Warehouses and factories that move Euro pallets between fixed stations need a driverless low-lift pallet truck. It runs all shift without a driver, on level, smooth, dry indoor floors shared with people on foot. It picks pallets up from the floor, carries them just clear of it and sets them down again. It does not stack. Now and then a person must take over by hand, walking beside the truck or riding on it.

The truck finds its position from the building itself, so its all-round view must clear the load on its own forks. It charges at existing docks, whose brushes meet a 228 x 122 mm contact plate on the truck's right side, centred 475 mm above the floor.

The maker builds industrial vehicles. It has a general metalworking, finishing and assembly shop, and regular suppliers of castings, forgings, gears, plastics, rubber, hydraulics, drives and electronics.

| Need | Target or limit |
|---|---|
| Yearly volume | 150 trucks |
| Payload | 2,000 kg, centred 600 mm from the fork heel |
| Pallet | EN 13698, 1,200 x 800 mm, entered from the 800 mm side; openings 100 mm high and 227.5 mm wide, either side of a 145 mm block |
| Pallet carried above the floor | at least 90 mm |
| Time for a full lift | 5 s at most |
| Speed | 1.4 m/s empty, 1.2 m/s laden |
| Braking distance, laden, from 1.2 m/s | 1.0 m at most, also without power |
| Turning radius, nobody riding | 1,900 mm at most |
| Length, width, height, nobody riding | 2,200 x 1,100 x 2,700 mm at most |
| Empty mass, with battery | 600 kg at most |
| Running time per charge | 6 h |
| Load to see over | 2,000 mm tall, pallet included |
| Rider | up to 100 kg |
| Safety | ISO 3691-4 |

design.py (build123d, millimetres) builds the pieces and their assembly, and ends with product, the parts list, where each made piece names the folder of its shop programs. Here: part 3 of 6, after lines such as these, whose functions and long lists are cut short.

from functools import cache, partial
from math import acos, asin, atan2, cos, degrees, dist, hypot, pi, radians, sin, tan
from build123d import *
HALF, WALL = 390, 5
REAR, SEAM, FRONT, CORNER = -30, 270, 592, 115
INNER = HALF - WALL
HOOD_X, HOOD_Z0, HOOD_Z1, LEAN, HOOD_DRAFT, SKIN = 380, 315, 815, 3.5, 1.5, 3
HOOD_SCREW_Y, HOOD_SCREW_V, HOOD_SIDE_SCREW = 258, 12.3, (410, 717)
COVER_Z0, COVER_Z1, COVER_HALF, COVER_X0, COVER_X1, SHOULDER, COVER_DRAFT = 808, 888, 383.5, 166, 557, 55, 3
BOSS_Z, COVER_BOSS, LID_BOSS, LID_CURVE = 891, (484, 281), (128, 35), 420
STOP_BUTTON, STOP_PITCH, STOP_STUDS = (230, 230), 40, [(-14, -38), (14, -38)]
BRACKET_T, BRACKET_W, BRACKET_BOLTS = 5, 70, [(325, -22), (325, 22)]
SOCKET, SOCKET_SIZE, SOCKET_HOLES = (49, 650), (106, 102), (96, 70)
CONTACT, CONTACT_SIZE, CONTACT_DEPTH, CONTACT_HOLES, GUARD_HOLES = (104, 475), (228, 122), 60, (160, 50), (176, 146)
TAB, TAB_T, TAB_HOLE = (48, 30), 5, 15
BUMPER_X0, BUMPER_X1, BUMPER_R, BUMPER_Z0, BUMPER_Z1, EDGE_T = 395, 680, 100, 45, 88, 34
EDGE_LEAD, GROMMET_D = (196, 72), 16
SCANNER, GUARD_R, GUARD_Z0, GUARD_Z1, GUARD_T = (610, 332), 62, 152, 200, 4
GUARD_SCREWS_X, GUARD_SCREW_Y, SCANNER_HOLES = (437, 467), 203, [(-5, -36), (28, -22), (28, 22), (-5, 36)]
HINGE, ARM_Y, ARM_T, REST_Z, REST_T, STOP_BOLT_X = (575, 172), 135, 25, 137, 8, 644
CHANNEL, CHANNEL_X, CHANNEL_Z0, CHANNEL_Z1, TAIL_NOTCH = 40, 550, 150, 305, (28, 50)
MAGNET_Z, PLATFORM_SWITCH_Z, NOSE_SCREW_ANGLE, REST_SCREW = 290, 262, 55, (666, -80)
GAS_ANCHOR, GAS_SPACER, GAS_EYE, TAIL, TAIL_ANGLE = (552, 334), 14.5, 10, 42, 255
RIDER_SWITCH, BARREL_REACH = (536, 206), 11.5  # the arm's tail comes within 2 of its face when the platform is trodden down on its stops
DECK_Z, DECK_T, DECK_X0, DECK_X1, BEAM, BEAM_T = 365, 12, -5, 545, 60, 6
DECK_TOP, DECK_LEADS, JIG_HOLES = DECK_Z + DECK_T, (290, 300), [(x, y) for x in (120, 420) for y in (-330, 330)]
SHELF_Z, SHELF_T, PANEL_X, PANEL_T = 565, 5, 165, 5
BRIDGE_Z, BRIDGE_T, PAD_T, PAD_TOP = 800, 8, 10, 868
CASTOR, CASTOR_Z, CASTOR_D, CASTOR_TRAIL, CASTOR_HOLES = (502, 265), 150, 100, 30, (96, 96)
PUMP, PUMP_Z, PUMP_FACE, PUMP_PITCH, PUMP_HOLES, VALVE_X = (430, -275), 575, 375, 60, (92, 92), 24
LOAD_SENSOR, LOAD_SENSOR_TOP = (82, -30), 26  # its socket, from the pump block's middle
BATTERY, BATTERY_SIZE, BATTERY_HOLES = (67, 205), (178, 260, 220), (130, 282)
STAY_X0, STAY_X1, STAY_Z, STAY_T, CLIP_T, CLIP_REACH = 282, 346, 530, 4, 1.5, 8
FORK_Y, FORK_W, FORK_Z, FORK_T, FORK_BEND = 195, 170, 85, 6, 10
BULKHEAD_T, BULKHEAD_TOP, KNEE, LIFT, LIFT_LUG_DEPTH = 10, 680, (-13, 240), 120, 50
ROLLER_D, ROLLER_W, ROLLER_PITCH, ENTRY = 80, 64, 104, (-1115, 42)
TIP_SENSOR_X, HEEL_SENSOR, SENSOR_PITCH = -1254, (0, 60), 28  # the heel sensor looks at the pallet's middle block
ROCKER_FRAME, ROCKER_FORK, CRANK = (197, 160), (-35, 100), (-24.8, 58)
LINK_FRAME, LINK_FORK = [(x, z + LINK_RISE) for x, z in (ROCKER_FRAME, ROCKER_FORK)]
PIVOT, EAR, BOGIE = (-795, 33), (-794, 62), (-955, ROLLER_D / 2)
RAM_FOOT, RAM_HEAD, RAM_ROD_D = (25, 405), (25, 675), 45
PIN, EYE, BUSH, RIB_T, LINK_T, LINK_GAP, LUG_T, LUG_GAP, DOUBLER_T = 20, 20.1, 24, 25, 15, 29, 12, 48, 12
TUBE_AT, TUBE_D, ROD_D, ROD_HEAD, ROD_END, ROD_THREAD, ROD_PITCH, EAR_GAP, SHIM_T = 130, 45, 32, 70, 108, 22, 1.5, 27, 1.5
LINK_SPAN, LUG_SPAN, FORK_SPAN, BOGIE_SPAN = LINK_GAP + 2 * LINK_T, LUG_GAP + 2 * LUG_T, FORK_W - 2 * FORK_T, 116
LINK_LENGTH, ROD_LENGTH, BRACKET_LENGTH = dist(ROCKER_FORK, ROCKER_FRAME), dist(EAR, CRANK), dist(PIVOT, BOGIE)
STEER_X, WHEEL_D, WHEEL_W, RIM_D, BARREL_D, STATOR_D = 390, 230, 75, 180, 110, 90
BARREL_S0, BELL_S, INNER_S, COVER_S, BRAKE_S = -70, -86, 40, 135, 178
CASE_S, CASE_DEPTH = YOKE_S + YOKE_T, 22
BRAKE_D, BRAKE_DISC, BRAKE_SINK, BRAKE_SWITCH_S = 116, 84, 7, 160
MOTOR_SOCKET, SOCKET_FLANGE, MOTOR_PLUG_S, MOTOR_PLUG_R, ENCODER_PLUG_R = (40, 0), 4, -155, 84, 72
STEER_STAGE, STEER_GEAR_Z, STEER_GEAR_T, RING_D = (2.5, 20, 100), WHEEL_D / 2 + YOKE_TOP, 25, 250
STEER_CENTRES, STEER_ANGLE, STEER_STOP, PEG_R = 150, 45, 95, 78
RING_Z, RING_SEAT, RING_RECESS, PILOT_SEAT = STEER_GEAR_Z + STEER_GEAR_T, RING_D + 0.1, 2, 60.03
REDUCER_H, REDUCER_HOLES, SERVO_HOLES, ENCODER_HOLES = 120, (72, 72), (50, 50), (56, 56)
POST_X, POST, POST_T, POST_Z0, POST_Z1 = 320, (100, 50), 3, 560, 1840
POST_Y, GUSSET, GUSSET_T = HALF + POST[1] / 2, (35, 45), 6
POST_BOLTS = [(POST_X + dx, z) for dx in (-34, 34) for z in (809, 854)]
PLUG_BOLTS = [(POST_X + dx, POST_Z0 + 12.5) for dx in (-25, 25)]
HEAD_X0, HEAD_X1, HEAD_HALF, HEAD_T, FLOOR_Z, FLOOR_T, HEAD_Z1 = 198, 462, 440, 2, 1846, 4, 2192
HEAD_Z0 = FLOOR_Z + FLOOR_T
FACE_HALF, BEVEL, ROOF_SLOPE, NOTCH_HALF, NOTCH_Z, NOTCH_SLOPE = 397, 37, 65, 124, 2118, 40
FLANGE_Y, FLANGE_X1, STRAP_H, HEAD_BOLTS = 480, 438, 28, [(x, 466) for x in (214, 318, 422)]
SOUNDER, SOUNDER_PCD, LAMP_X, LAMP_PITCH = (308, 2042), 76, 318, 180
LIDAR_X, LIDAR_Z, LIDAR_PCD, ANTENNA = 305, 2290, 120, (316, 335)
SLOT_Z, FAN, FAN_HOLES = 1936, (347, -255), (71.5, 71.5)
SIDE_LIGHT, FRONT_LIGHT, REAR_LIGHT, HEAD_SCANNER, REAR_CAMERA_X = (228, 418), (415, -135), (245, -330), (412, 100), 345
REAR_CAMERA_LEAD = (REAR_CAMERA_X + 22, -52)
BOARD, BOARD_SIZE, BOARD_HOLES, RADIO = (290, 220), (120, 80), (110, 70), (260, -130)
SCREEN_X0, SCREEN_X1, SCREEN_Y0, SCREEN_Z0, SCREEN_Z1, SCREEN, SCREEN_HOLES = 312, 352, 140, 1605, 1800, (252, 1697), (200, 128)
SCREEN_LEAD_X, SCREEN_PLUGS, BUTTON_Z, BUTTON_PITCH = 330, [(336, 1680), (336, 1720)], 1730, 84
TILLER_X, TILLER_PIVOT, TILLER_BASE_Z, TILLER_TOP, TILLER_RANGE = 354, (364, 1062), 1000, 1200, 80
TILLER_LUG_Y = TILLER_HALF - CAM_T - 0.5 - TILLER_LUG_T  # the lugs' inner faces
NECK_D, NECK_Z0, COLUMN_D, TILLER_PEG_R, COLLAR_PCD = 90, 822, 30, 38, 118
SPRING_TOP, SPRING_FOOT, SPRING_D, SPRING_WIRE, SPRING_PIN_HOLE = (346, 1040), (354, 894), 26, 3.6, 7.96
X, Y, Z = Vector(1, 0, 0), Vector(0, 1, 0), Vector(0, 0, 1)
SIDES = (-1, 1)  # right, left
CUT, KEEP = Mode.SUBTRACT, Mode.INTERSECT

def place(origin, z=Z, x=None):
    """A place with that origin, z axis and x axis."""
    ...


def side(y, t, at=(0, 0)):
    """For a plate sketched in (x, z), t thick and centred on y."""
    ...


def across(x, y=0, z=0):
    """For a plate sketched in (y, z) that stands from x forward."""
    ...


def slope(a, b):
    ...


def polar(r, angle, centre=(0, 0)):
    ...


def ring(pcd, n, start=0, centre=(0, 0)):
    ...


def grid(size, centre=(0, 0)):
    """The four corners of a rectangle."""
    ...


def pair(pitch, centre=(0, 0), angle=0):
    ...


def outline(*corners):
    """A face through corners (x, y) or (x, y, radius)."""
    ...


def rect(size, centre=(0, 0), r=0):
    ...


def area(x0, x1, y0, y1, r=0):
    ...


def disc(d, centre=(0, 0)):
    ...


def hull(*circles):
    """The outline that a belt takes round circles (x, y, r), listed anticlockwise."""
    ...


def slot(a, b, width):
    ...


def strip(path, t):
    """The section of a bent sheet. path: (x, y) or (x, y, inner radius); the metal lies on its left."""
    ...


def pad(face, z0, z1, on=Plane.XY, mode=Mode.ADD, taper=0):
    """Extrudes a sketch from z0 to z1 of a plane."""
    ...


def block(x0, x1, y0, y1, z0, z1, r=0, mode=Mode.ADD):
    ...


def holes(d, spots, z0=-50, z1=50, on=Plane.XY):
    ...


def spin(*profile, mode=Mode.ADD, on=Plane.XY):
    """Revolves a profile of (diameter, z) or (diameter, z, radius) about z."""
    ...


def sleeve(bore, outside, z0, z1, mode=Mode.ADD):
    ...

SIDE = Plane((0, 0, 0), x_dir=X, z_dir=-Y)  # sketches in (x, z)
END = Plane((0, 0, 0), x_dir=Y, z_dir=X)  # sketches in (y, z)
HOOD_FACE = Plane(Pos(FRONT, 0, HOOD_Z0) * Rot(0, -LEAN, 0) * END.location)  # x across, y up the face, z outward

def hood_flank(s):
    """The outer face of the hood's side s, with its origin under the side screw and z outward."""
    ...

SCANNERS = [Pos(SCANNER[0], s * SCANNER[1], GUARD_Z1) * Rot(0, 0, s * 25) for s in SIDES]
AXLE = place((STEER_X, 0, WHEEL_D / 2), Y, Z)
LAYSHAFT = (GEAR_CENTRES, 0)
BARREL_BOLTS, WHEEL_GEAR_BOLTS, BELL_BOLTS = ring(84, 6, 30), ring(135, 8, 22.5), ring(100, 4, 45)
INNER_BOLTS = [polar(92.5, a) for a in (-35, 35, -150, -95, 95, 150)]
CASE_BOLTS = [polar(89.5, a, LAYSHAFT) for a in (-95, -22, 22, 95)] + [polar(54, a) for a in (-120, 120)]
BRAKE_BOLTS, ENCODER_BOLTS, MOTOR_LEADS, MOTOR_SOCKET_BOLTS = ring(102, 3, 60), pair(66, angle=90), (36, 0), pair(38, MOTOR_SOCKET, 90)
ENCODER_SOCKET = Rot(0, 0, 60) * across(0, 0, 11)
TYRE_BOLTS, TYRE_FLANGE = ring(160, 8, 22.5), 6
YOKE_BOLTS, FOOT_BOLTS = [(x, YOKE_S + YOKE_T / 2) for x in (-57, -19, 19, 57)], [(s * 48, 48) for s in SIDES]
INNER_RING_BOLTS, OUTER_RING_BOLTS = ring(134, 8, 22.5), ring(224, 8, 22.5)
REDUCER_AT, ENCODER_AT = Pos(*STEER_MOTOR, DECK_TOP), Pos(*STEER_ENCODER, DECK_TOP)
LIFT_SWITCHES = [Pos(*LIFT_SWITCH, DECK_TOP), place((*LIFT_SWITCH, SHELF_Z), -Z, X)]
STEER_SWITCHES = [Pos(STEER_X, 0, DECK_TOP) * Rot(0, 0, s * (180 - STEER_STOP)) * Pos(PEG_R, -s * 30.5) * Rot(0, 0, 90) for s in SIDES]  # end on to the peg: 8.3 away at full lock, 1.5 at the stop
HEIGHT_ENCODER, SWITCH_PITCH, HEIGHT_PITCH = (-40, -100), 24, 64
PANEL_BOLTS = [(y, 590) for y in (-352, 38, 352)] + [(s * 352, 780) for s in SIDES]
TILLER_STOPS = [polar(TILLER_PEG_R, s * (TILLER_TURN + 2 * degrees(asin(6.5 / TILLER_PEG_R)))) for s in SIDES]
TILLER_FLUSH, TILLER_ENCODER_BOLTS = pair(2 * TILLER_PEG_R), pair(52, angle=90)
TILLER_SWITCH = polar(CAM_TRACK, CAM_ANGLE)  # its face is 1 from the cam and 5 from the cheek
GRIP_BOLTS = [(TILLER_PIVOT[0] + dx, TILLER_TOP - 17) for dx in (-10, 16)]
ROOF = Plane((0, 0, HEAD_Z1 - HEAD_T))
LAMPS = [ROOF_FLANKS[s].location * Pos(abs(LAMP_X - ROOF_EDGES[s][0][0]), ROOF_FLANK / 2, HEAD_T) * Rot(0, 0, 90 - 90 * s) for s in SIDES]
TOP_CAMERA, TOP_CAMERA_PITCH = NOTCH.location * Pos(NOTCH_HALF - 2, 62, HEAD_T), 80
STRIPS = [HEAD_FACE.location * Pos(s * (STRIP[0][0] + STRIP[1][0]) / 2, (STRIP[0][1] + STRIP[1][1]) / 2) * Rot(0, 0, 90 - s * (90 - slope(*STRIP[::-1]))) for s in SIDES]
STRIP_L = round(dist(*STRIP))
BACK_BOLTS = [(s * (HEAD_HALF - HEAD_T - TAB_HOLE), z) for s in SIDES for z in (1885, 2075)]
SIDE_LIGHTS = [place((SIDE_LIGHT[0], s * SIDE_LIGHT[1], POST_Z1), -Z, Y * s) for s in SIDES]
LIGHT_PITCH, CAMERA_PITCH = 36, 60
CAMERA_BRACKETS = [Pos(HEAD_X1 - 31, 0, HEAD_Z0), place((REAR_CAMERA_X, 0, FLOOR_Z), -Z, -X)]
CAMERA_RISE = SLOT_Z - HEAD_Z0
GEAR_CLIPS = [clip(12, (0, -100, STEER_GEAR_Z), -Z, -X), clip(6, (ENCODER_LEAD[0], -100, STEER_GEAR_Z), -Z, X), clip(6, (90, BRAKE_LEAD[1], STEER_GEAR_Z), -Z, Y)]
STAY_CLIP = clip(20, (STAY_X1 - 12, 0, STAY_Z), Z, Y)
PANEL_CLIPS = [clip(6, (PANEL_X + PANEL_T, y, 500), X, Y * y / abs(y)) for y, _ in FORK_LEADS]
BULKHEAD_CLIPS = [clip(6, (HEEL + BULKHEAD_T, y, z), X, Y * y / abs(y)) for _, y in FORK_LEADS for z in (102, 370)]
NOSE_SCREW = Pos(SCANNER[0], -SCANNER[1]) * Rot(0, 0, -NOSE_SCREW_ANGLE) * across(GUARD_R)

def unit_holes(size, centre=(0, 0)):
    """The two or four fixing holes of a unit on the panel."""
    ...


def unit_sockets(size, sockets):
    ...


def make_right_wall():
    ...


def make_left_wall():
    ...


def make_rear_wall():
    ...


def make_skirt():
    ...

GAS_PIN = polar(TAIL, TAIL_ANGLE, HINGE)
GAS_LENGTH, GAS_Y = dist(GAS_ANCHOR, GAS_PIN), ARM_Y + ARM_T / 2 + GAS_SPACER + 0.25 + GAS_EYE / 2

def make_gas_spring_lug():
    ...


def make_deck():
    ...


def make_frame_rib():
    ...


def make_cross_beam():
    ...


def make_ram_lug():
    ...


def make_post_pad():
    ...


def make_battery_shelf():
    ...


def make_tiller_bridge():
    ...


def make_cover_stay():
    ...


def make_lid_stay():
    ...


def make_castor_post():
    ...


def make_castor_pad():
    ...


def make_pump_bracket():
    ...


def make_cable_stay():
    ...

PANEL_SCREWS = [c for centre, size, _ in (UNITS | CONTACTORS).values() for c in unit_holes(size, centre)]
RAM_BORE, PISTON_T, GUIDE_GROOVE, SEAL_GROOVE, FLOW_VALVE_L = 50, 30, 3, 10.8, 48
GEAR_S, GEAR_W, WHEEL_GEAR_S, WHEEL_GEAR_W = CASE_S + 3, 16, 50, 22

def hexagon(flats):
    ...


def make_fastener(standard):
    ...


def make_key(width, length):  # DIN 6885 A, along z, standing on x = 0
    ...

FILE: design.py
def make_grease_nipple():  # DIN 71412 A
    with BuildPart() as p:
        spin((0, -5.5), (10, -5.5), (10, 0), (7, 3), (4.6, 6.5), (6.5, 8), (4.6, 10.5), (0, 10.5))
        pad(hexagon(11), 0, 3)
    return p.part


def make_breather():
    with BuildPart() as p:
        spin((0, -8), (10, -8), (10, 6), (14, 6), (14, 13, 2), (0, 13))
        pad(hexagon(13), 0, 4)
    return p.part


def make_drain_plug():  # DIN 908
    with BuildPart() as p:
        spin((0, -8), (10, -8), (10, 0), (14, 0), (14, 3), (0, 3))
        pad(hexagon(5), -2, 3, mode=CUT)
    return p.part


def make_stator():
    with BuildPart() as p:
        spin((56, -64), (82, -64, 3), (82, -54), (STATOR_D, -54), (STATOR_D, 38), (82, 38), (82, 48, 3), (56, 48), (56, 38), (53, 38), (53, -54), (56, -54))
    return p.part


def make_brake():
    with BuildPart() as p:
        h, d, room = BRAKE_S - COVER_S, BRAKE_D, BRAKE_DISC + 2
        spin((28, 0), (d, 0), (d, 5), (room + 4, 5), (room + 4, 13), (d, 13), (d, h - 10), (d - 16, h), (28, h), (28, 12.5), (room, 12.5), (room, 5.5), (28, 5.5))
        for c in BRAKE_BOLTS:
            pad(disc(10, c), 5, 13)
        block(d / 2 - 3, 180, -5, 5, 18, 24, 4)  # hand release, reached over the skirt with the hood off
        holes(5.5, BRAKE_BOLTS)
        holes(10, BRAKE_BOLTS, h - BRAKE_SINK, h)
    return p.part


def make_brake_switch():  # worked by the armature, so it also reports a brake that is released by hand
    with BuildPart() as p:
        block(-16, 16, 0, BRAKE_D / 2 + 12, BRAKE_SWITCH_S - 9, BRAKE_SWITCH_S + 7, 3)
        holes(BRAKE_D, [(0, 0)], COVER_S, BRAKE_S)
    return p.part


def make_brake_rotor():
    with BuildPart() as p:
        spin((15, 2), (26, 2), (26, 6), (BRAKE_DISC, 6), (BRAKE_DISC, 12), (26, 12), (26, 22), (15, 22))
        block(0, 9.8, -2.5, 2.5, 0, 30, mode=CUT)
    return p.part


def make_ring_encoder(d, height, bore, bolts, cup=0):
    """The fixed part of a hollow-shaft encoder, standing on z = 0."""
    with BuildPart() as p:
        pad(disc(d), 0, height)
        for c in bolts:
            pad(slot((0, 0), c, 11), 0, 4)
        holes(bore, [(0, 0)])
        if cup:
            holes(cup, [(0, 0)], 0, 6)
        holes(4.5, bolts)
    return p.part


def make_motor_encoder():
    with BuildPart() as p:
        add(make_ring_encoder(50, 18, 22.2, ENCODER_BOLTS))
        pad(disc(12), 20, 36, ENCODER_SOCKET)  # M12 socket
    return p.part


def make_encoder_plug():
    with BuildPart() as p:
        spin((0, 36), (12, 36), (12, 29), (14.5, 29), (14.5, 42), (13, 42), (13, 60), (9, ENCODER_PLUG_R), (0, ENCODER_PLUG_R))
    return p.part


def make_motor_socket():  # it and the encoder's socket lie within the tyre's bore: with both plugs pulled, the tyre comes off over them
    with BuildPart() as p:
        a, b = MOTOR_SOCKET_BOLTS
        pad(hull((*a, 5.5), (*MOTOR_SOCKET, 14), (*b, 5.5), (*MOTOR_SOCKET, 14)), 0, SOCKET_FLANGE)
        pad(disc(25, MOTOR_SOCKET), SOCKET_FLANGE, 36)
        holes(4.5, MOTOR_SOCKET_BOLTS)
    return p.part


def make_motor_plug():
    with BuildPart() as p:
        elbow = BELL_S - MOTOR_PLUG_S
        spin((0, 36), (25, 36), (25, 22), (32, 22), (32, 44), (28, 44), (28, elbow + 14, 5), (0, elbow + 14), on=Pos(*MOTOR_SOCKET))
        pad(disc(22), MOTOR_SOCKET[0], MOTOR_PLUG_R - 12, across(0, 0, elbow))
        pad(hexagon(24), MOTOR_PLUG_R - 12, MOTOR_PLUG_R, across(0, 0, elbow))  # cable gland
    return p.part


def make_encoder_hub(bore, outside, z0, z1):
    with BuildPart() as p:
        sleeve(bore, outside, z0, z1)
        holes(4, [(0, z1 - 4)], 0, outside, END)
    return p.part


def make_slewing_inner():
    with BuildPart() as p:
        spin((104, 0), (183, 0), (183, 11), (190, 15), (183, 19), (183, 27), (104, 27))
        holes(9, INNER_RING_BOLTS)
        holes(14.5, INNER_RING_BOLTS, 18, 30)
        holes(12, [(-PEG_R, 0)], 7, 30)
    return p.part


def make_slewing_outer():
    with BuildPart() as p:
        spin((183.2, 3), (RING_D, 3), (RING_D, 30), (183.2, 30), (183.2, 19.1), (190.3, 15), (183.2, 10.9))
        holes(10, OUTER_RING_BOLTS)
    return p.part


def make_reducer():
    with BuildPart() as p:
        pad(rect((90, 90), r=6), 0, 10)
        spin((0, -6), (60, -6), (60, 0), (80, 0), (80, 96), (0, 96))
        pad(rect((64, 64), r=5), 96, REDUCER_H)
        holes(6.6, grid(REDUCER_HOLES))
        holes(5, grid(SERVO_HOLES), REDUCER_H - 14, REDUCER_H)
        spin((0, -6), (25.2, -6), (25.2, 29.8), (60.2, 29.8), (60.2, 60.2), (30.2, 60.2), (30.2, REDUCER_H), (0, REDUCER_H), mode=CUT)
    return p.part


PINION_Z0, PINION_Z1 = STEER_GEAR_Z + 1 - DECK_TOP, RING_Z + 1 - DECK_TOP


def make_reducer_output():
    with BuildPart() as p:
        spin((0, PINION_Z0 + 0.5), (20, PINION_Z0 + 0.5), (20, PINION_Z1), (25, PINION_Z1), (25, 30), (60, 30), (60, 60), (0, 60))
        add(Pos(6.5, 0, PINION_Z0 + 3) * make_key(6, 20), mode=CUT)
        holes(6, [(0, 0)], PINION_Z0, PINION_Z0 + 18)
    return p.part


def make_reducer_input():
    with BuildPart() as p:
        pad(disc(30), 60.5, REDUCER_H - 4)
        holes(14, [(0, 0)], REDUCER_H - 28, REDUCER_H)
        block(0, 9.3, -2.5, 2.5, REDUCER_H - 28, REDUCER_H, mode=CUT)
    return p.part


def make_servo():
    with BuildPart() as p:
        pad(rect((62, 62), r=4), 0, 8)
        pad(outline(*[q for k in range(4) for q in (polar(33, 90 * k - 22), polar(33, 90 * k + 22))]), 8, 100)
        pad(disc(56), 100, 128)
        block(-44, -28, -12, 12, 70, 100)
        holes(5.5, grid(SERVO_HOLES), 0, 8)
        spin((0, 0), (14.1, 0), (14.1, 19.8), (33, 19.8), (33, 85.2), (0, 85.2), mode=CUT)
    return p.part


def make_servo_rotor():
    with BuildPart() as p:
        spin((0, -28), (14, -28), (14, 20), (32, 20), (32, 85), (0, 85))
        block(4, 9, -2.5, 2.5, -26, -6)  # key
    return p.part


def make_steering_encoder():
    with BuildPart() as p:
        pad(rect((70, 70), r=6), 0, 6)
        spin((0, -6), (60, -6), (60, 0), (58, 0), (58, 55, 3), (0, 55))
        block(-42, -25, -8, 8, 30, 46)
        holes(5.5, grid(ENCODER_HOLES))
        holes(10.1, [(0, 0)], -6, 30.1)
    return p.part


def make_encoder_shaft():
    with BuildPart() as p:
        pad(disc(10), PINION_Z0 + 4, 30)
        block(4.5, 6, -5, 5, PINION_Z0, -16, mode=CUT)
    return p.part


def make_switch():  # inductive, block type
    with BuildPart() as p:
        pad(rect((40, 22), r=2), 0, 21)
        holes(4.5, pair(SWITCH_PITCH))
        holes(8, pair(SWITCH_PITCH), 15.5, 22)
    return p.part


def make_barrel_switch(reach, tail):  # inductive, M8 x 1, with its lock nut
    with BuildPart() as p:
        pad(disc(8), -reach, tail)
        pad(hexagon(13), 0, 3)
    return p.part


def make_clip(d):  # DIN 3016 P-clip; the lead runs along y
    with BuildPart() as p:
        centre = (d / 2 + CLIP_REACH, d / 2 + CLIP_T)
        pad(disc(d + 2 * CLIP_T, centre), -5, 5, SIDE)
        block(-6, centre[0], -5, 5, 0, CLIP_T)
        holes(d + 0.2, [centre], on=SIDE)
        holes(5.3, [(0, 0)])
    return p.part


def make_height_encoder():
    with BuildPart() as p:
        pad(rect((40, 78), r=4), 0, 4)
        pad(rect((40, 48), r=4), 4, 42)
        pad(disc(12), 42, 48)
        holes(5.5, pair(HEIGHT_PITCH, angle=90), 0, 4)
    return p.part


def make_castor_plate():
    with BuildPart() as p:
        pad(rect((120, 120), r=10), -6, 0)
        spin((0, -6), (76, -6), (76, -14), (30, -14), (30, -20), (44, -20), (44, -24), (0, -24))
        holes(9, grid(CASTOR_HOLES))
    return p.part


def make_castor_fork():
    with BuildPart() as p:
        axle = (-CASTOR_TRAIL, CASTOR_D / 2 - CASTOR_Z)
        spin((30.2, -14.1), (76, -14.1), (76, -30), (0, -30), (0, -24.1), (44.2, -24.1), (44.2, -19.9), (30.2, -19.9))
        for s in SIDES:
            pad(outline((-26, -29), (26, -29), (44, -80, 10), (axle[0] - 14, axle[1] - 22, 12), (axle[0] - 14, axle[1] + 14, 10), (-10, -70)), s * 24 - 3, s * 24 + 3, SIDE)
        pad(disc(15, axle), -27, 27, SIDE)
        block(24, 52, -27, 27, -84, -78)
        spin((0, -78), *[(24 - 6 * (k % 2), -78 + 4 * k) for k in range(13)], (0, -30), on=Pos(38, 0))  # suspension spring
        block(20, 52, -14, 14, -30, -24)
    return p.part


def make_castor_wheel():
    with BuildPart() as p:
        spin((15.1, -20.5), (30, -20.5), (30, -18), (CASTOR_D, -18, 5), (CASTOR_D, 18, 5), (30, 18), (30, 20.5), (15.1, 20.5))
    return p.part


def make_pump_block():
    with BuildPart() as p:
        block(PUMP_FACE - PUMP[0], 55, -55, 55, -25, 25, 4)
        pad(hexagon(19), -70, -55, SIDE.location * Pos(-20, 0))  # G1/4 pressure port
        pad(hexagon(22), 55, 72, END.location * Pos(15, 0))  # relief valve
        pad(hexagon(22), 55, LOAD_SENSOR[0] + 13, END.location * Pos(LOAD_SENSOR[1], 0))  # load pressure sensor
        pad(disc(12, LOAD_SENSOR), 0, LOAD_SENSOR_TOP)  # and its socket
        holes(10, pair(PUMP_PITCH), PUMP_FACE - PUMP[0], PUMP_FACE - PUMP[0] + 20, END)
        holes(6, grid(PUMP_HOLES))
        holes(20, [(VALVE_X, 0)], -55, -40, SIDE)
    return p.part


def make_pump_motor():
    with BuildPart() as p:
        spin((0, 25), (104, 25), (104, 38), (112, 38), (112, 170), (106, 170), (106, 186, 8), (0, 186))
        block(-55, 55, -55, 55, 25, 33, 6)
        holes(6.6, grid(PUMP_HOLES))
        for dx in (-16, 16):
            pad(disc(10, (dx, 150)), -68, -50, SIDE)  # terminals
    return p.part


def make_pump_valve():
    with BuildPart() as p:
        pad(rect((38, 42), (VALVE_X, 0), 6), -98, -55, SIDE)
        pad(disc(18, (VALVE_X, 0)), -108, -98, SIDE)
        pad(disc(20, (VALVE_X, 0)), -55, -42, SIDE)
    return p.part


def make_pump_tank():
    with BuildPart() as p:
        spin((0, -185), (108, -185, 14), (108, -25), (0, -25))
        block(-55, 55, -55, 55, -33, -25, 6)
        holes(6.6, grid(PUMP_HOLES))
        pad(disc(22, (0, -55)), 45, 78, END)
        pad(disc(28, (72, 0)), -66, -28)  # filler
    return p.part


def make_hose_fitting():  # G1/4
    with BuildPart() as p:
        pad(disc(13.16), -11, 0)
        pad(hexagon(19), 0, 12)
        pad(disc(16), 12, 34)
        holes(6, [(0, 0)])
    return p.part


def make_flow_valve():  # screwed into the cylinder, so that it also holds the speed if the hose bursts
    with BuildPart() as p:
        pad(disc(13.16), -11, 0)
        pad(hexagon(19), 0, FLOW_VALVE_L)
        holes(13.16, [(0, 0)], FLOW_VALVE_L - 13, FLOW_VALVE_L)
        holes(6, [(0, 0)])
    return p.part


def make_battery():
    with BuildPart() as p:
        length, width, height = BATTERY_SIZE
        pad(rect((length, width + 42), r=6), 0, 3)
        pad(rect((length, width), r=6), 3, height)
        for s in SIDES:
            pad(disc(22, (55, s * 85)), height, height + 14)  # terminals
        block(-12, 12, -60, 60, height, height + 18, 6)
        block(-12, 12, -48, 48, height, height + 11, mode=CUT)  # handle
        holes(5.5, grid(BATTERY_HOLES), 0, 3)
    return p.part


def make_unit(size, sockets, fins=0):
    """A boxed unit on two fixing lugs, with a keyed socket or a terminal for each lead on its face."""
    with BuildPart() as p:
        (w, h, d), (columns, rows) = size, sockets
        pad(rect((w, h + 28), r=4), 0, 3)
        pad(rect((w, h), r=3), 3, d)
        for k in range(fins):
            pad(rect((4, h - 16 - 18 * rows), ((k + 0.5 - fins / 2) * (w - 12) / fins, 3 + 9 * rows)), d - 8, d, mode=CUT)
        for c in unit_sockets(size, sockets):
            pad(rect((w / columns - 4, 14), c, 2), d, d + 10)
        holes(5.5, unit_holes(size), 0, 3)
    return p.part


def make_radio():
    with BuildPart() as p:
        pad(rect((70, 130), r=4), 0, 3)
        pad(rect((70, 100), r=4), 3, 30)
        holes(4.5, pair(116, angle=90))
    return p.part


def make_fan():
    with BuildPart() as p:
        pad(rect((80, 80), r=4), 0, 21)
        sleeve(34, 76, 0, 18, CUT)
        for a in range(0, 360, 60):
            pad(outline((0, 0), polar(38, a + 8), polar(42, a + 30), polar(38, a + 52)), 18, 21, mode=CUT)
        pad(disc(34), 0, 21)
        holes(4.5, grid(FAN_HOLES))
    return p.part


def make_spacer():  # hexagon spacer M3, male and female
    with BuildPart() as p:
        pad(hexagon(5.5), 0, 10)
        pad(disc(3), -FLOOR_T, 0)
        holes(3, [(0, 0)], 3, 10)
    return p.part


def make_clinch_nut():  # M4, for 2 mm sheet
    with BuildPart() as p:
        spin((4, -0.1), (5.45, -0.1), (5.45, -2), (7.9, -2), (7.9, -4), (4, -4))
    return p.part


def make_hood_sleeve():
    with BuildPart() as p:
        spin((5.2, 0), (6.8, 0), (6.8, SKIN), (13, SKIN), (13, SKIN + 1), (5.2, SKIN + 1))
    return p.part


def make_magnet():
    with BuildPart() as p:
        spin((0, -5), (5, -5), (5, 0), (20, 0), (20, 8), (0, 8))
    return p.part

def gas_spring_eye():
    pad(disc(20), -GAS_EYE / 2, GAS_EYE / 2)
    pad(disc(9), 7, 18, END)
    holes(12.1, [(0, 0)])


def make_gas_spring_tube():  # along x from its eye
    with BuildPart() as p:
        gas_spring_eye()
        spin((0, 16), (19, 16, 2), (19, 126, 2), (8.1, 126), (8.1, 36), (0, 36), on=END)
    return p.part


def make_gas_spring_rod():
    with BuildPart() as p:
        gas_spring_eye()
        pad(disc(8), 18, 105, END)
    return p.part


def make_shoulder_screw():  # ISO 7379, 12 x 25 with an M10 thread
    with BuildPart() as p:
        spin((0, -16), (9, -16), (10, -15.5), (10, 0), (11.97, 0), (11.97, 25), (18, 25), (18, 34), (0, 34))
        pad(hexagon(6), 29, 34, mode=CUT)
    return p.part


def make_safety_edge():
    with BuildPart() as p:
        half, x = HALF + 3 + EDGE_T, BUMPER_X1 + EDGE_T
        pad(strip([(BUMPER_X0 - 8, -half), (x, -half, BUMPER_R + 3), (x, half, BUMPER_R + 3), (BUMPER_X0 - 8, half)], EDGE_T), BUMPER_Z0 - 3, BUMPER_Z1 + 2)
        outer = [e for e in p.edges() if e.length > 60 and max(abs(e.position_at(0.5).Y) - HALF, e.position_at(0.5).X - BUMPER_X1) > 12]
        fillet(outer, 20)
    return p.part


def make_scanner():
    with BuildPart() as p:
        spin((0, 0), (92, 0), (92, -46, 4), (0, -46))
        spin((0, -86), (62, -86), (62, -94, 3), (0, -94))
        pad(disc(20), -86, -46)
        holes(5, SCANNER_HOLES, -10, 0)
    return p.part


def make_scanner_window():
    with BuildPart() as p:
        spin((20, -46), (76, -46), (62, -86), (20, -86))
    return p.part


def make_range_sensor():
    with BuildPart() as p:
        pad(rect((30, 42), r=3), 0, 28)
        holes(4, pair(SENSOR_PITCH, angle=90), 0, 10)
        holes(10, [(-8, 17), (8, 17)], 14, 15, END)
    return p.part


def make_pallet_sensor():  # M18 barrel
    with BuildPart() as p:
        pad(disc(18), 1 - BULKHEAD_T, 0)
        pad(hexagon(24), 0, 5)
        pad(disc(16), 5, 34)
    return p.part


def make_head_scanner():
    with BuildPart() as p:
        spin((0, 0), (84, 0), (84, 26), (78, 28), (78, 60), (82, 62), (82, 72, 4), (0, 72))
        holes(6, pair(LIGHT_PITCH, angle=90), 0, 10)
    return p.part


def make_contact_block():
    with BuildPart() as p:
        pad(rect(CONTACT_SIZE, r=10), 0, 16)
        fillet(p.edges().group_by(Axis.Z)[-1], 4)
        holes(6, grid(CONTACT_HOLES), 0, 11)
        for size, centres in CONTACT_BARS:
            for c in centres:
                pad(rect(size, c, 3), 12, 16, mode=CUT)
    return p.part


CONTACT_BARS = [((156, 22), ((0, 36), (0, -42))), ((60, 13), ((-48, 5), (48, 5)))]


def make_socket():
    with BuildPart() as p:
        pad(rect(SOCKET_SIZE, r=8), 0, 7)
        pad(rect((82, 82), r=6), -20, 0)
        pad(rect((88, 88), r=6), 3, 7, mode=CUT)
        holes(5, grid(SOCKET_HOLES), 0, 6)
    return p.part


def make_stop_switch():  # hangs under its bracket
    with BuildPart() as p:
        pad(rect((56, 56), r=4), -48, 0)
        spin((0, 0), (22, 0), (22, 18), (8, 18), (8, 28), (0, 28))
        for c in STOP_STUDS:
            pad(disc(12, c), 28, 38, SIDE)
        holes(5, pair(STOP_PITCH), -10, 0)
    return p.part


def make_stop_button():
    with BuildPart() as p:
        add(make_mushroom(40, 30))
        holes(8, [(0, 0)], 0, 13)
    return p.part


def make_mushroom(d, height):
    with BuildPart() as p:
        spin((0, 0), (22, 0), (22, height / 2 - 1), (d, height / 2 + 1), (d, height - 2, height / 5), (0, height))
    return p.part


def make_blanking_plug():
    with BuildPart() as p:
        spin((0, -5), (10.3, -5), (10.3, 0), (14, 0), (14, 2, 1), (0, 2))
    return p.part


def make_button_box():
    with BuildPart() as p:
        pad(rect((36, BUTTON_PITCH + 12), r=4), 0, 3)
        pad(rect((36, BUTTON_PITCH - 14), r=4), 3, 8)
        holes(3.4, pair(BUTTON_PITCH, angle=90))
    return p.part


def make_screen():
    with BuildPart() as p:
        pad(rect((214, 142), r=6), 0, 6)
        pad(rect((184, 114), r=4), -32, 0)
        pad(rect((156, 92)), 5, 6, mode=CUT)
        holes(4.5, grid(SCREEN_HOLES))
    return p.part


def make_lidar_base():
    with BuildPart() as p:
        spin((0, 0), (104, 0), (104, 30), (0, 30))
        for c in ring(LIDAR_PCD, 3, 60):
            pad(slot((0, 0), c, 16), 0, 5)
        holes(5.5, ring(LIDAR_PCD, 3, 60))
    return p.part


def make_lidar_head():
    with BuildPart() as p:
        spin((0, 30), (102, 30), (102, 88), (104, 88), (104, 100, 5), (0, 100))
    return p.part


def make_antenna():
    with BuildPart() as p:
        spin((0, -12), (10, -12), (10, 0), (18, 0), (18, 16), (11, 22), (11, 52), (16, 60), (15, 156, 5), (0, 156))
    return p.part


CAMERA_TILT = Pos(0, 0, 36) * Rot(NOTCH_SLOPE + 30, 0, 0)  # looks 30 degrees down


def make_top_camera():
    with BuildPart() as p:
        pad(rect((104, 36), r=4), 0, 24)
        pad(rect((156, 48), r=10), -24, 26, CAMERA_TILT)
        pad(rect((140, 32), r=8), 23, 26, CAMERA_TILT, CUT)
        holes(5, pair(TOP_CAMERA_PITCH), 0, 10)
    return p.part


def make_depth_camera():
    with BuildPart() as p:
        pad(rect((132, 24), r=10), 0, 28)
        holes(4, pair(CAMERA_PITCH), 0, 9)
        holes(12, [(x, 0) for x in (-48, -14, 14, 48)], 27, 28)
    return p.part


def projector_aim(tilt):
    return Pos(0, 0, 58) * Rot(0, tilt, 0)


def make_projector(tilt):
    """A blue projector in its swivel bracket; z points away from the foot, and the lens is tilted toward +x."""
    with BuildPart() as p:
        pad(rect((30, 56), r=3), 0, 10)
        for s in SIDES:
            pad(outline((-13, 9), (13, 9), (11, 68, 9), (-11, 68, 9)), s * 26 - 2, s * 26 + 2, SIDE)
        pad(disc(12, (0, 58)), -32, 32, SIDE)
        spin((0, -26), (40, -26, 6), (46, 14), (66, 30), (66, 40), (58, 40), (58, 38), (0, 38), on=projector_aim(tilt))
        holes(6, pair(LIGHT_PITCH, angle=90), 0, 10)
    return p.part


def make_lens():
    with BuildPart() as p:
        spin((0, 38), (58, 38), (58, 41), (30, 44, 40), (0, 44))
    return p.part


LENS_X = (-78, 0, 78)


def make_lamp_body():
    with BuildPart() as p:
        pad(rect((244, 80), r=8), 0, 12)
        pad(rect((244, 6)), 12, 25)
        holes(5, pair(LAMP_PITCH), 0, 10)
    return p.part


def make_lamp_lens():
    with BuildPart() as p:
        pad(rect((75, 33), r=5), 12, 24)
        fillet(p.edges().group_by(Axis.Z)[-1], 4)
    return p.part


def make_sounder():
    with BuildPart() as p:
        spin((0, -30), (64, -30), (64, 0), (88, 0), (88, 7, 2), (60, 7), (52, 1), (22, 1), (18, 8), (0, 8))
        for a in (0, 90):
            pad(slot(polar(28, a), polar(-28, a), 6), 1, 6)
        for c in ring(25, 4):  # the grille's screws
            spin((0, 6), (5, 6), (5, 8, 1.2), (0, 8), on=Pos(*c))
            pad(outline(*ring(2.3, 6, 0, c)), 6.8, 8, mode=CUT)
        holes(4, ring(SOUNDER_PCD, 4, 45), 0, 6)
    return p.part


def make_light_strip():
    with BuildPart() as p:
        pad(rect((STRIP_L + 36, 30), r=4), -3, 0)
        pad(rect((STRIP_L, 22), r=6), -14, -3)
        holes(4.5, pair(STRIP_L + 22))
    return p.part


GRIP_ROWS = [(0, -30, 38, 34), (14, -32, 46, 42), (45, -28, 64, 50), (105, -14, 88, 56), (178, 0, 102, 54), (230, 4, 100, 46), (262, 14, 84, 34)]  # z, x0, x1, half width
GRIP_LOOP = [(54, 36, 172), (56, 130, 176), (58, 178, 160), (56, 192, 120), (48, 184, 72), (36, 130, 52), (20, 30, 36)]
THROTTLE, THROTTLE_Y = (56, 206), 80


@cache
def make_tiller_head():
    with BuildPart() as p:
        loft([Plane.XY.offset(z) * area(x0, x1, -w, w, 22) for z, x0, x1, w in GRIP_ROWS])
        block(-24, 29, -24, 24, -34, 0, 2)
        pad(disc(20, THROTTLE), -THROTTLE_Y + 22, THROTTLE_Y - 22, SIDE)
        for s in SIDES:
            path = Edge.make_spline([Vector(x, s * y, z) for x, y, z in GRIP_LOOP])
            sweep(Plane(path @ 0, z_dir=path % 0) * disc(32), path)
        for y0, y1 in ((-24, -12), (12, 24)):
            holes(6, [(x - TILLER_PIVOT[0], z - TILLER_TOP) for x, z in GRIP_BOLTS], y0, y1, SIDE)
        holes(12, [(3, 0)], -34, -22)
    return p.part


def make_belly_button():
    with BuildPart() as p:
        pad(outline((12, 252), (104, 228, 4), (107, 250, 10), (62, 278, 60), (12, 278, 10)), -36, 36, SIDE)
        fillet([e for e in p.edges() if abs(e.center().Y) > 35], 3)
        add(make_tiller_head(), mode=CUT)
    return p.part


def make_throttle():
    with BuildPart() as p:
        pad(outline((-40, 22, 3), (-44, 8, 3), (-14, -12, 8), (14, -14), (20, -42, 4), (34, -36, 4), (38, 10, 12), (-14, 10, 14)), -22, 22, SIDE)
    return p.part


def make_lift_rocker():
    with BuildPart() as p:
        pad(area(84, 108, THROTTLE[1] - 28, THROTTLE[1] - 2, 5), -50, 50, SIDE)
        add(make_tiller_head(), mode=CUT)
    return p.part


# ======== Where the copies stand

def turned_over(s, z=0):
    """As drawn on the right, turned over about x on the left."""
    return Pos(0, 0, z) * Rot(90 + 90 * s, 0, 0)


def heads(at, points, z=0, way=1):
    """Places for screws whose heads bear at z of a placed sketch, and face along way."""
    at = at.location if isinstance(at, Plane) else at
    return [at * Pos(*p[:2], z) * Rot(90 - 90 * way, 0, 0) for p in points]


def flanks(points, y):
    """Places that face outward on both sides, at points (x, z)."""
    return [place((x, s * y, z), Y * s, X * -s) for s in SIDES for x, z in points]


def beside_ribs(at):
    """A place on the truck's middle, moved to each fork rib: turned over for its right side, then as it is for its left."""
    return [Pos(0, s * FORK_Y) * at * Rot(90 - 90 * k, 0, 0) for s in SIDES for k in SIDES]


def per_fork(point, y=0):
    return [side(s * FORK_Y + y, 0, point) for s in SIDES]


def both_ends(places, half):
    """Places that face outward at both ends of things that lie along z."""
    return [at * Rot(turn, 0, 0) * Pos(0, 0, half) for at in places for turn in (0, 180)]


def centred(places, t):
    return [at * Pos(0, 0, -t / 2) for at in places]


TOP = Pos(0, 0, 0)
STEER, COLUMN = Pos(STEER_X, 0, 0), Pos(TILLER_X, 0, 0)
RAM = Pos(RAM_FOOT[0], 0, RAM_FOOT[1])
LAY, BELL_FACE = AXLE * Pos(*LAYSHAFT), AXLE * Pos(0, 0, BELL_S) * Rot(180, 0, 0)
PINION_AT, MEASURER_AT = REDUCER_AT * Rot(0, 0, 180 + STEER_ANGLE), ENCODER_AT * Rot(0, 0, -STEER_ANGLE)
SERVO_AT = REDUCER_AT * Pos(0, 0, REDUCER_H)
CASTORS = [Pos(CASTOR[0], s * CASTOR[1], CASTOR_Z) for s in SIDES]
CASTOR_AXLES = [side(s * CASTOR[1], 0, (CASTOR[0] - CASTOR_TRAIL, CASTOR_D / 2)) for s in SIDES]
LINKS = [at * Rot(0, 0, slope(LINK_FORK, LINK_FRAME)) for at in per_fork(LINK_FORK)]
RODS = [at * Rot(0, 0, slope(EAR, CRANK)) for at in per_fork(EAR)]
ROD_FRONTS = [at * Pos(ROD_LENGTH, 0) * Rot(0, 0, 180) for at in RODS]
ROLLERS = [at * Pos(dx, 0) for at in per_fork(BOGIE) for dx in (-ROLLER_PITCH / 2, ROLLER_PITCH / 2)]
LINK_PINS = [at for point in (ROCKER_FORK, CRANK, ROCKER_FRAME, LINK_FORK, LINK_FRAME) for at in per_fork(point)]
EYE_PINS = per_fork(EAR) + [side(0, 0, RAM_FOOT), side(0, 0, RAM_HEAD)]
PIN_ENDS = [at for pins, span in ((LINK_PINS, LINK_SPAN), (EYE_PINS, LUG_SPAN), (per_fork(PIVOT), FORK_SPAN), (per_fork(BOGIE), BOGIE_SPAN)) for at in both_ends(pins, span / 2)]
BUSHES = centred([at for point in (ROCKER_FRAME, LINK_FRAME, ROCKER_FORK, LINK_FORK, EAR, CRANK) for at in per_fork(point)], RIB_T)
PIVOT_SHIMS = both_ends(LINK_PINS[:2] + LINK_PINS[4:], LINK_GAP / 2 - SHIM_T)  # chosen on fitting, from 0.5 to 3
BOGIE_PLATES = both_ends(per_fork(BOGIE), ROLLER_W / 2 + 1.5)
TIP_SENSORS = [place((TIP_SENSOR_X, s * FORK_Y, FORK_Z - FORK_T), -Z, -X) for s in SIDES]
TABS = [*[HOOD_FACE.location * Pos(s * HOOD_SCREW_Y, HOOD_SCREW_V, -SKIN - TAB_T) * Rot(0, 0, 90) for s in SIDES],
        *[hood_flank(s).location * Pos(0, 0, -SKIN - TAB_T) for s in SIDES],
        *[across(PANEL_X - TAB_T, y, z) * Rot(0, 0, 180 * (y < 0)) for y, z in PANEL_BOLTS[3:]],
        *[across(HEAD_X0, y, z) * Rot(0, 0, 180 * (y > 0)) for y, z in BACK_BOLTS]]
WASHERS = [Pos(x, s * y, BOSS_Z) for x, y in (COVER_BOSS, LID_BOSS) for s in SIDES]
CONTACT_AT, SOCKET_AT = side(-HALF - CONTACT_DEPTH, 0, CONTACT), side(-HALF, 0, SOCKET)
BATTERIES = [Pos(BATTERY[0], s * BATTERY[1], SHELF_Z + SHELF_T) for s in SIDES]
PANEL = across(PANEL_X + PANEL_T)
PUMP_AT = Pos(*PUMP, PUMP_Z)
POSTS = [Pos(POST_X, s * POST_Y, 0) * Rot(0, 0, 90 + 90 * s) for s in SIDES]
SCREEN_FACE, BUTTONS = across(SCREEN_X1, *SCREEN), across(POST_X + POST[0] / 2, POST_Y, BUTTON_Z)
SOUNDERS = flanks([SOUNDER], HEAD_HALF)
CAMERAS = [at * across(0, 0, CAMERA_RISE) for at in CAMERA_BRACKETS]
FLOOR = Pos(0, 0, HEAD_Z0)
HEAD_SCANNER_AT = place((*HEAD_SCANNER, FLOOR_Z), -Z, X)
SIDE_TILT, SPOT_TILT = 12, 50
ARM, GRIP = Pos(TILLER_PIVOT[0], 0, TILLER_PIVOT[1]), Pos(TILLER_PIVOT[0], 0, TILLER_TOP)
TILLER_ENCODER = place((TILLER_X, 0, 745), -Z, X)
TILLER_SWITCHES = [ARM * at * Rot(180, 0, 0) for at in flanks([TILLER_SWITCH], TILLER_LUG_Y)]
PLATFORM_SWITCHES = [place((CHANNEL_X, s * ARM_Y, PLATFORM_SWITCH_Z), -X, Y) for s in SIDES]
RIDER_SWITCHES = [Pos(RIDER_SWITCH[0], s * ARM_Y, RIDER_SWITCH[1]) for s in SIDES]
STOP_AT = Pos(*STOP_BUTTON, COVER_Z1 - SKIN - BRACKET_T)
HINGE_PINS = [at * Rot(180, 0, 0) for at in flanks([HINGE], ARM_Y - CHANNEL / 2)]
GAS_SPRINGS = [side(s * GAS_Y, 0, GAS_ANCHOR) * Rot(0, 0, slope(GAS_ANCHOR, GAS_PIN)) for s in SIDES]
GAS_SCREWS = flanks([GAS_ANCHOR, GAS_PIN], ARM_Y + ARM_T / 2)
GUARDS = [turned_over(s, (GUARD_Z0 + GUARD_Z1) / 2) for s in SIDES]
CLIPS = [STAY_CLIP, *[STEER * at for at in GEAR_CLIPS], *PANEL_CLIPS, *BULKHEAD_CLIPS]
TILLER_PIN = side(-28, 0, TILLER_PIVOT)
SMALL_GROMMETS = [*heads(TOP, [(SIDE_LIGHT[0], s * SIDE_LIGHT[1]) for s in SIDES] + [FRONT_LIGHT, REAR_LIGHT, HEAD_SCANNER, REAR_CAMERA_LEAD], FLOOR_Z),
                  across(FRONT - WALL - 1.5, *EDGE_LEAD)]
SPRING_LENGTH = dist(SPRING_FOOT, SPRING_TOP) - 8
SPRING_AT = side(0, 0, SPRING_FOOT) * Rot(0, 0, slope(SPRING_FOOT, SPRING_TOP)) * Rot(0, 90, 0) * Pos(0, 0, 4)

# Screws, nuts, piston and gland are set with medium thread lock; the screws at the ABS covers have a nylon patch instead.
FASTENERS = {  # name: standard, places
    "Barrel screw": ("ISO4762 M8x25", heads(AXLE, BARREL_BOLTS, CASE_S - 8.5)),
    "Inner cover screw": ("ISO4762 M6x30", heads(AXLE, INNER_BOLTS[:2], CASE_S - 7) + heads(AXLE, INNER_BOLTS[2:], CASE_S)),
    "Gear cover screw": ("ISO4762 M6x50", heads(AXLE, CASE_BOLTS, COVER_S - 7)),
    "Bell screw": ("ISO4762 M5x25", heads(AXLE, BELL_BOLTS, BELL_S, -1)),
    "Brake screw": ("ISO4762 M5x45", heads(AXLE, BRAKE_BOLTS, BRAKE_S - BRAKE_SINK)),
    "Motor socket screw": ("ISO4762 M4x12", heads(BELL_FACE, MOTOR_SOCKET_BOLTS, SOCKET_FLANGE)),
    "Motor encoder screw": ("ISO4762 M4x12", heads(AXLE, ENCODER_BOLTS, BELL_S - 4, -1)),
    "Wheel gear screw, thread lock": ("ISO10642 M6x30", heads(AXLE, WHEEL_GEAR_BOLTS, WHEEL_GEAR_S + WHEEL_GEAR_W)),
    "Tyre screw": ("ISO4762 M8x20", heads(AXLE, TYRE_BOLTS, -WHEEL_W / 2 - TYRE_FLANGE, -1)),
    "Yoke screw": ("ISO4762 M12x35", heads(STEER, YOKE_BOLTS + FOOT_BOLTS, RING_Z - 13)),
    "Inner ring screw": ("ISO4762 M8x35", heads(STEER, INNER_RING_BOLTS, RING_Z + 18)),
    "Peg screw": ("ISO4762 M12x35", heads(STEER, [(-PEG_R, 0)], RING_Z + 27 + 18)),
    "Outer ring screw": ("ISO4762 M10x35", heads(STEER, OUTER_RING_BOLTS, DECK_TOP)),
    "Reducer screw": ("ISO4762 M6x16", heads(REDUCER_AT, grid(REDUCER_HOLES), 10)),
    "Servo screw": ("ISO4762 M5x20", heads(SERVO_AT, grid(SERVO_HOLES), 8)),
    "Pinion screw, thread lock": ("ISO7380 M6x16", heads(REDUCER_AT, [(0, 0)], PINION_Z0 - 2.5, -1)),
    "Set screw": ("ISO4026 M5x10", [MEASURER_AT * across(14.5, 0, PINION_Z0 + 30)]),
    "Hub set screw": ("ISO4026 M4x4", [BELL_FACE * across(6 + 4, 0, 22), TILLER_ENCODER * across((COLUMN_D - 0.05) / 2 + 4, 0, 36)]),
    "Encoder screw, thread lock": ("ISO4762 M5x12", heads(ENCODER_AT, grid(ENCODER_HOLES), 6) + heads(TOP, pair(HEIGHT_PITCH, HEIGHT_ENCODER, 90), DECK_TOP + 4)),
    "Switch screw": ("ISO4762 M4x20", [h for at in STEER_SWITCHES + LIFT_SWITCHES for h in heads(at, pair(SWITCH_PITCH), 15.5)]),
    "Castor screw, thread lock": ("ISO4762 M8x16", [h for at in CASTORS for h in heads(at, grid(CASTOR_HOLES), -6, -1)]),
    "Entry roller screw, thread lock": ("ISO10642 M6x16", both_ends(per_fork(ENTRY), FORK_W / 2)),
    "Sensor screw": ("ISO10642 M4x12", [h for at in TIP_SENSORS for h in heads(at, pair(SENSOR_PITCH, angle=90), -FORK_T, -1)]),
    "Rod nut": ("ISO8675 M22", [at * across(ROD_LENGTH - ROD_END) for at in RODS]),
    "Pump screw, thread lock": ("ISO4762 M10x20", heads(across(PUMP_FACE - 6), pair(PUMP_PITCH, (PUMP[1], PUMP_Z)), 0, -1)),
    "Power pack screw": ("ISO4762 M6x20", heads(PUMP_AT, grid(PUMP_HOLES), 33) + heads(PUMP_AT, grid(PUMP_HOLES), -33, -1)),
    "Battery screw, thread lock": ("ISO4762 M5x8", [h for at in BATTERIES for h in heads(at, grid(BATTERY_HOLES), 3)]),
    "Panel screw": ("ISO7380 M5x10", heads(PANEL, PANEL_BOLTS)),
    "Unit screw, thread lock": ("ISO4762 M5x8", heads(PANEL, PANEL_SCREWS, 3)),
    "Contact screw": ("ISO7380 M6x10", heads(CONTACT_AT, grid(CONTACT_HOLES), -2, -1)),
    "Contact guard screw": ("ISO7380 M5x10", heads(side(-HALF, 0, CONTACT), grid(GUARD_HOLES), 3)),
    "Socket screw": ("ISO7380 M5x10", heads(SOCKET_AT, grid(SOCKET_HOLES), -WALL, -1)),
    "Scanner screw, thread lock": ("ISO7380 M5x10", [h for at in SCANNERS for h in heads(at, SCANNER_HOLES, GUARD_T)]),
    "Guard screw": ("ISO7380 M5x10", flanks([(x, (GUARD_Z0 + GUARD_Z1) / 2) for x in GUARD_SCREWS_X], HALF + GUARD_T)
                    + [across(FRONT + GUARD_T, s * GUARD_SCREW_Y, (GUARD_Z0 + GUARD_Z1) / 2) for s in SIDES]),
    "Guard nose screw": ("ISO7380 M5x10", [at * NOSE_SCREW for at in GUARDS]),
    "Clip screw": ("ISO7380 M5x10", [at * Pos(0, 0, CLIP_T) for at in CLIPS]),
    "Cover bracket screw": ("ISO4762 M6x16", [h for s in SIDES for h in heads(Pos(0, s * STOP_BUTTON[1]), BRACKET_BOLTS, BRIDGE_Z + BRACKET_T)]),
    "Stop switch screw": ("ISO10642 M5x12", heads(STOP_AT, pair(STOP_PITCH), BRACKET_T)),
    "Rest screw": ("ISO7380 M5x8", heads(TOP, [REST_SCREW], REST_Z)),
    "Stop bolt": ("ISO4017 M10x30", heads(TOP, [(STOP_BOLT_X, s * ARM_Y) for s in SIDES], HINGE[1] - 12 - 6.4)),
    "Stop nut": ("ISO4032 M10", heads(TOP, [(STOP_BOLT_X, s * ARM_Y) for s in SIDES], REST_Z)),
    "Post screw": ("ISO7380 M8x65", flanks(POST_BOLTS, HALF + POST[1])),
    "Plug screw": ("ISO4762 M8x30", [at * Rot(180, 0, 0) for at in flanks(PLUG_BOLTS, INNER - PAD_T)]),
    "Head screw": ("ISO4762 M8x20", heads(FLOOR, [(x, s * y) for s in SIDES for x, y in HEAD_BOLTS])),
    "Head nut": ("ISO4032 M8", heads(TOP, [(x, s * y) for s in SIDES for x, y in HEAD_BOLTS], POST_Z1, -1)),
    "Side projector screw": ("ISO4762 M6x20", [h for at in SIDE_LIGHTS for h in heads(at, pair(LIGHT_PITCH, angle=90), POST_Z1 - HEAD_Z0, -1)]),
    "Floor screw, thread lock": ("ISO7380 M6x10", [h for c in (FRONT_LIGHT, REAR_LIGHT, HEAD_SCANNER) for h in heads(FLOOR, pair(LIGHT_PITCH, c, 90))]),
    "Bracket screw, thread lock": ("ISO4762 M4x8", [h for at in CAMERA_BRACKETS for h in heads(at, pair(40, (-24, 0), 90), 3)]),
    "Camera screw": ("ISO7380 M4x10", [h for at in CAMERAS for h in heads(at, pair(CAMERA_PITCH), -3, -1)]),
    "Top camera screw, thread lock": ("ISO7380 M5x10", heads(TOP_CAMERA, pair(TOP_CAMERA_PITCH), -HEAD_T, -1)),
    "Lamp screw, thread lock": ("ISO7380 M5x10", [h for at in LAMPS for h in heads(at, pair(LAMP_PITCH), -HEAD_T, -1)]),
    "Sounder screw": ("ISO7380 M4x6", [h for at in SOUNDERS for h in heads(at, ring(SOUNDER_PCD, 4, 45), -HEAD_T, -1)]),
    "Strip stud": ("STUD M4x12", [h for at in STRIPS for h in heads(at, pair(STRIP_L + 22), HEAD_T, -1)]),
    "Strip nut": ("ISO4032 M4", [h for at in STRIPS for h in heads(at, pair(STRIP_L + 22), -3, -1)]),
    "Antenna nut": ("ISO4035 M10", heads(ROOF, [(ANTENNA[0], s * ANTENNA[1]) for s in SIDES], 0, -1)),
    "Lidar screw": ("ISO7380 M5x10", heads(Pos(LIDAR_X, 0, LIDAR_Z), ring(LIDAR_PCD, 3, 60), 5)),
    "Fan screw": ("ISO4762 M4x25", heads(FLOOR, grid(FAN_HOLES, FAN), 21)),
    "Radio screw": ("ISO7380 M4x8", heads(FLOOR, pair(116, RADIO, 90), 3)),
    "Board screw": ("ISO4762 M3x6", heads(FLOOR, grid(BOARD_HOLES, BOARD), 11.6)),
    "Back screw": ("ISO7380 M5x10", heads(across(HEAD_X0 - HEAD_T), BACK_BOLTS, 0, -1)),
    "Screen screw": ("ISO7380 M4x10", heads(SCREEN_FACE, grid(SCREEN_HOLES), 6)),
    "Button screw": ("ISO7380 M3x6", heads(BUTTONS, pair(BUTTON_PITCH, angle=90), 3)),
    "Tiller stop screw": ("ISO4762 M8x20", heads(COLUMN, TILLER_STOPS, BRIDGE_Z + 10)),
    "Tiller housing screw": ("ISO10642 M8x20", heads(COLUMN, TILLER_FLUSH, BRIDGE_Z + 10)),
    "Tiller peg screw": ("ISO4762 M8x12", heads(COLUMN, [(TILLER_PEG_R, 0)], NECK_Z0, -1)),
    "Tiller encoder screw": ("ISO4762 M4x40", heads(TILLER_ENCODER, TILLER_ENCODER_BOLTS, 32)),
    "Grip screw": ("ISO7380 M6x10", flanks(GRIP_BOLTS, 28)),
    "Collar screw": ("ISO7380 M5x16", heads(COLUMN, ring(COLLAR_PCD, 3), COVER_Z1 - SKIN, -1)),
    "Cover screw": ("ISO7380 M8x20", [at * Pos(0, 0, 3) for at in WASHERS]),
    "Hood screw": ("ISO7380 M5x10", [at * Pos(0, 0, TAB_T + SKIN + 1) for at in TABS[:4]]),
}


def each(places, piece):
    return [at * piece for at in places]


def fasteners(name):
    return each(FASTENERS[name][1], make_fastener(FASTENERS[name][0]))


if __name__ == "__main__":
    assembly = Compound(children=[
        # Drive frame
        Pos(0, 0, DECK_Z) * make_deck(),  # Deck-1
        *each([side(s * FORK_Y, RIB_T) for s in SIDES], make_frame_rib()),  # Frame rib
        place((RAM_FOOT[0], 0, DECK_Z - BEAM / 2), -Y, X) * make_cross_beam(),  # Cross beam-1
        *each([side(s * (LUG_SPAN - LUG_T) / 2, LUG_T, RAM_FOOT) for s in SIDES], make_ram_lug()),  # Cylinder lug
        *each([Pos(CASTOR[0], s * CASTOR[1]) for s in SIDES], make_castor_post()),  # Castor post
        *each(CASTORS, make_castor_pad()),  # Castor pad
        make_pump_bracket(),  # Pump bracket-1
        make_cable_stay(),  # Cable stay-1
        *each([side(s * (ARM_Y + (ARM_T - LUG_T) / 2), LUG_T) for s in SIDES], make_gas_spring_lug()),  # Gas spring lug
        side(WALL / 2 - HALF, WALL) * make_right_wall(),  # Right wall-1
        side(HALF - WALL / 2, WALL) * make_left_wall(),  # Left wall-1
        make_skirt(),  # Skirt-1
        *each([Pos(REAR + 1.5, 0) * Rot(0, 0, 90 - 90 * s) * across(-1.5) for s in SIDES], make_rear_wall()),  # Rear wall
        *each([side(s * (INNER - PAD_T / 2), PAD_T) for s in SIDES], make_post_pad()),  # Post pad
        make_battery_shelf(),  # Battery shelf-1
        Pos(0, 0, BRIDGE_Z) * make_tiller_bridge(),  # Tiller bridge-1
        *each([Pos(COVER_BOSS[0], s * COVER_BOSS[1], BRIDGE_Z) for s in SIDES], make_cover_stay()),  # Cover stay
        *each([Pos(LID_BOSS[0], s * LID_BOSS[1], SHELF_Z + SHELF_T) for s in SIDES], make_lid_stay()),  # Lid stay
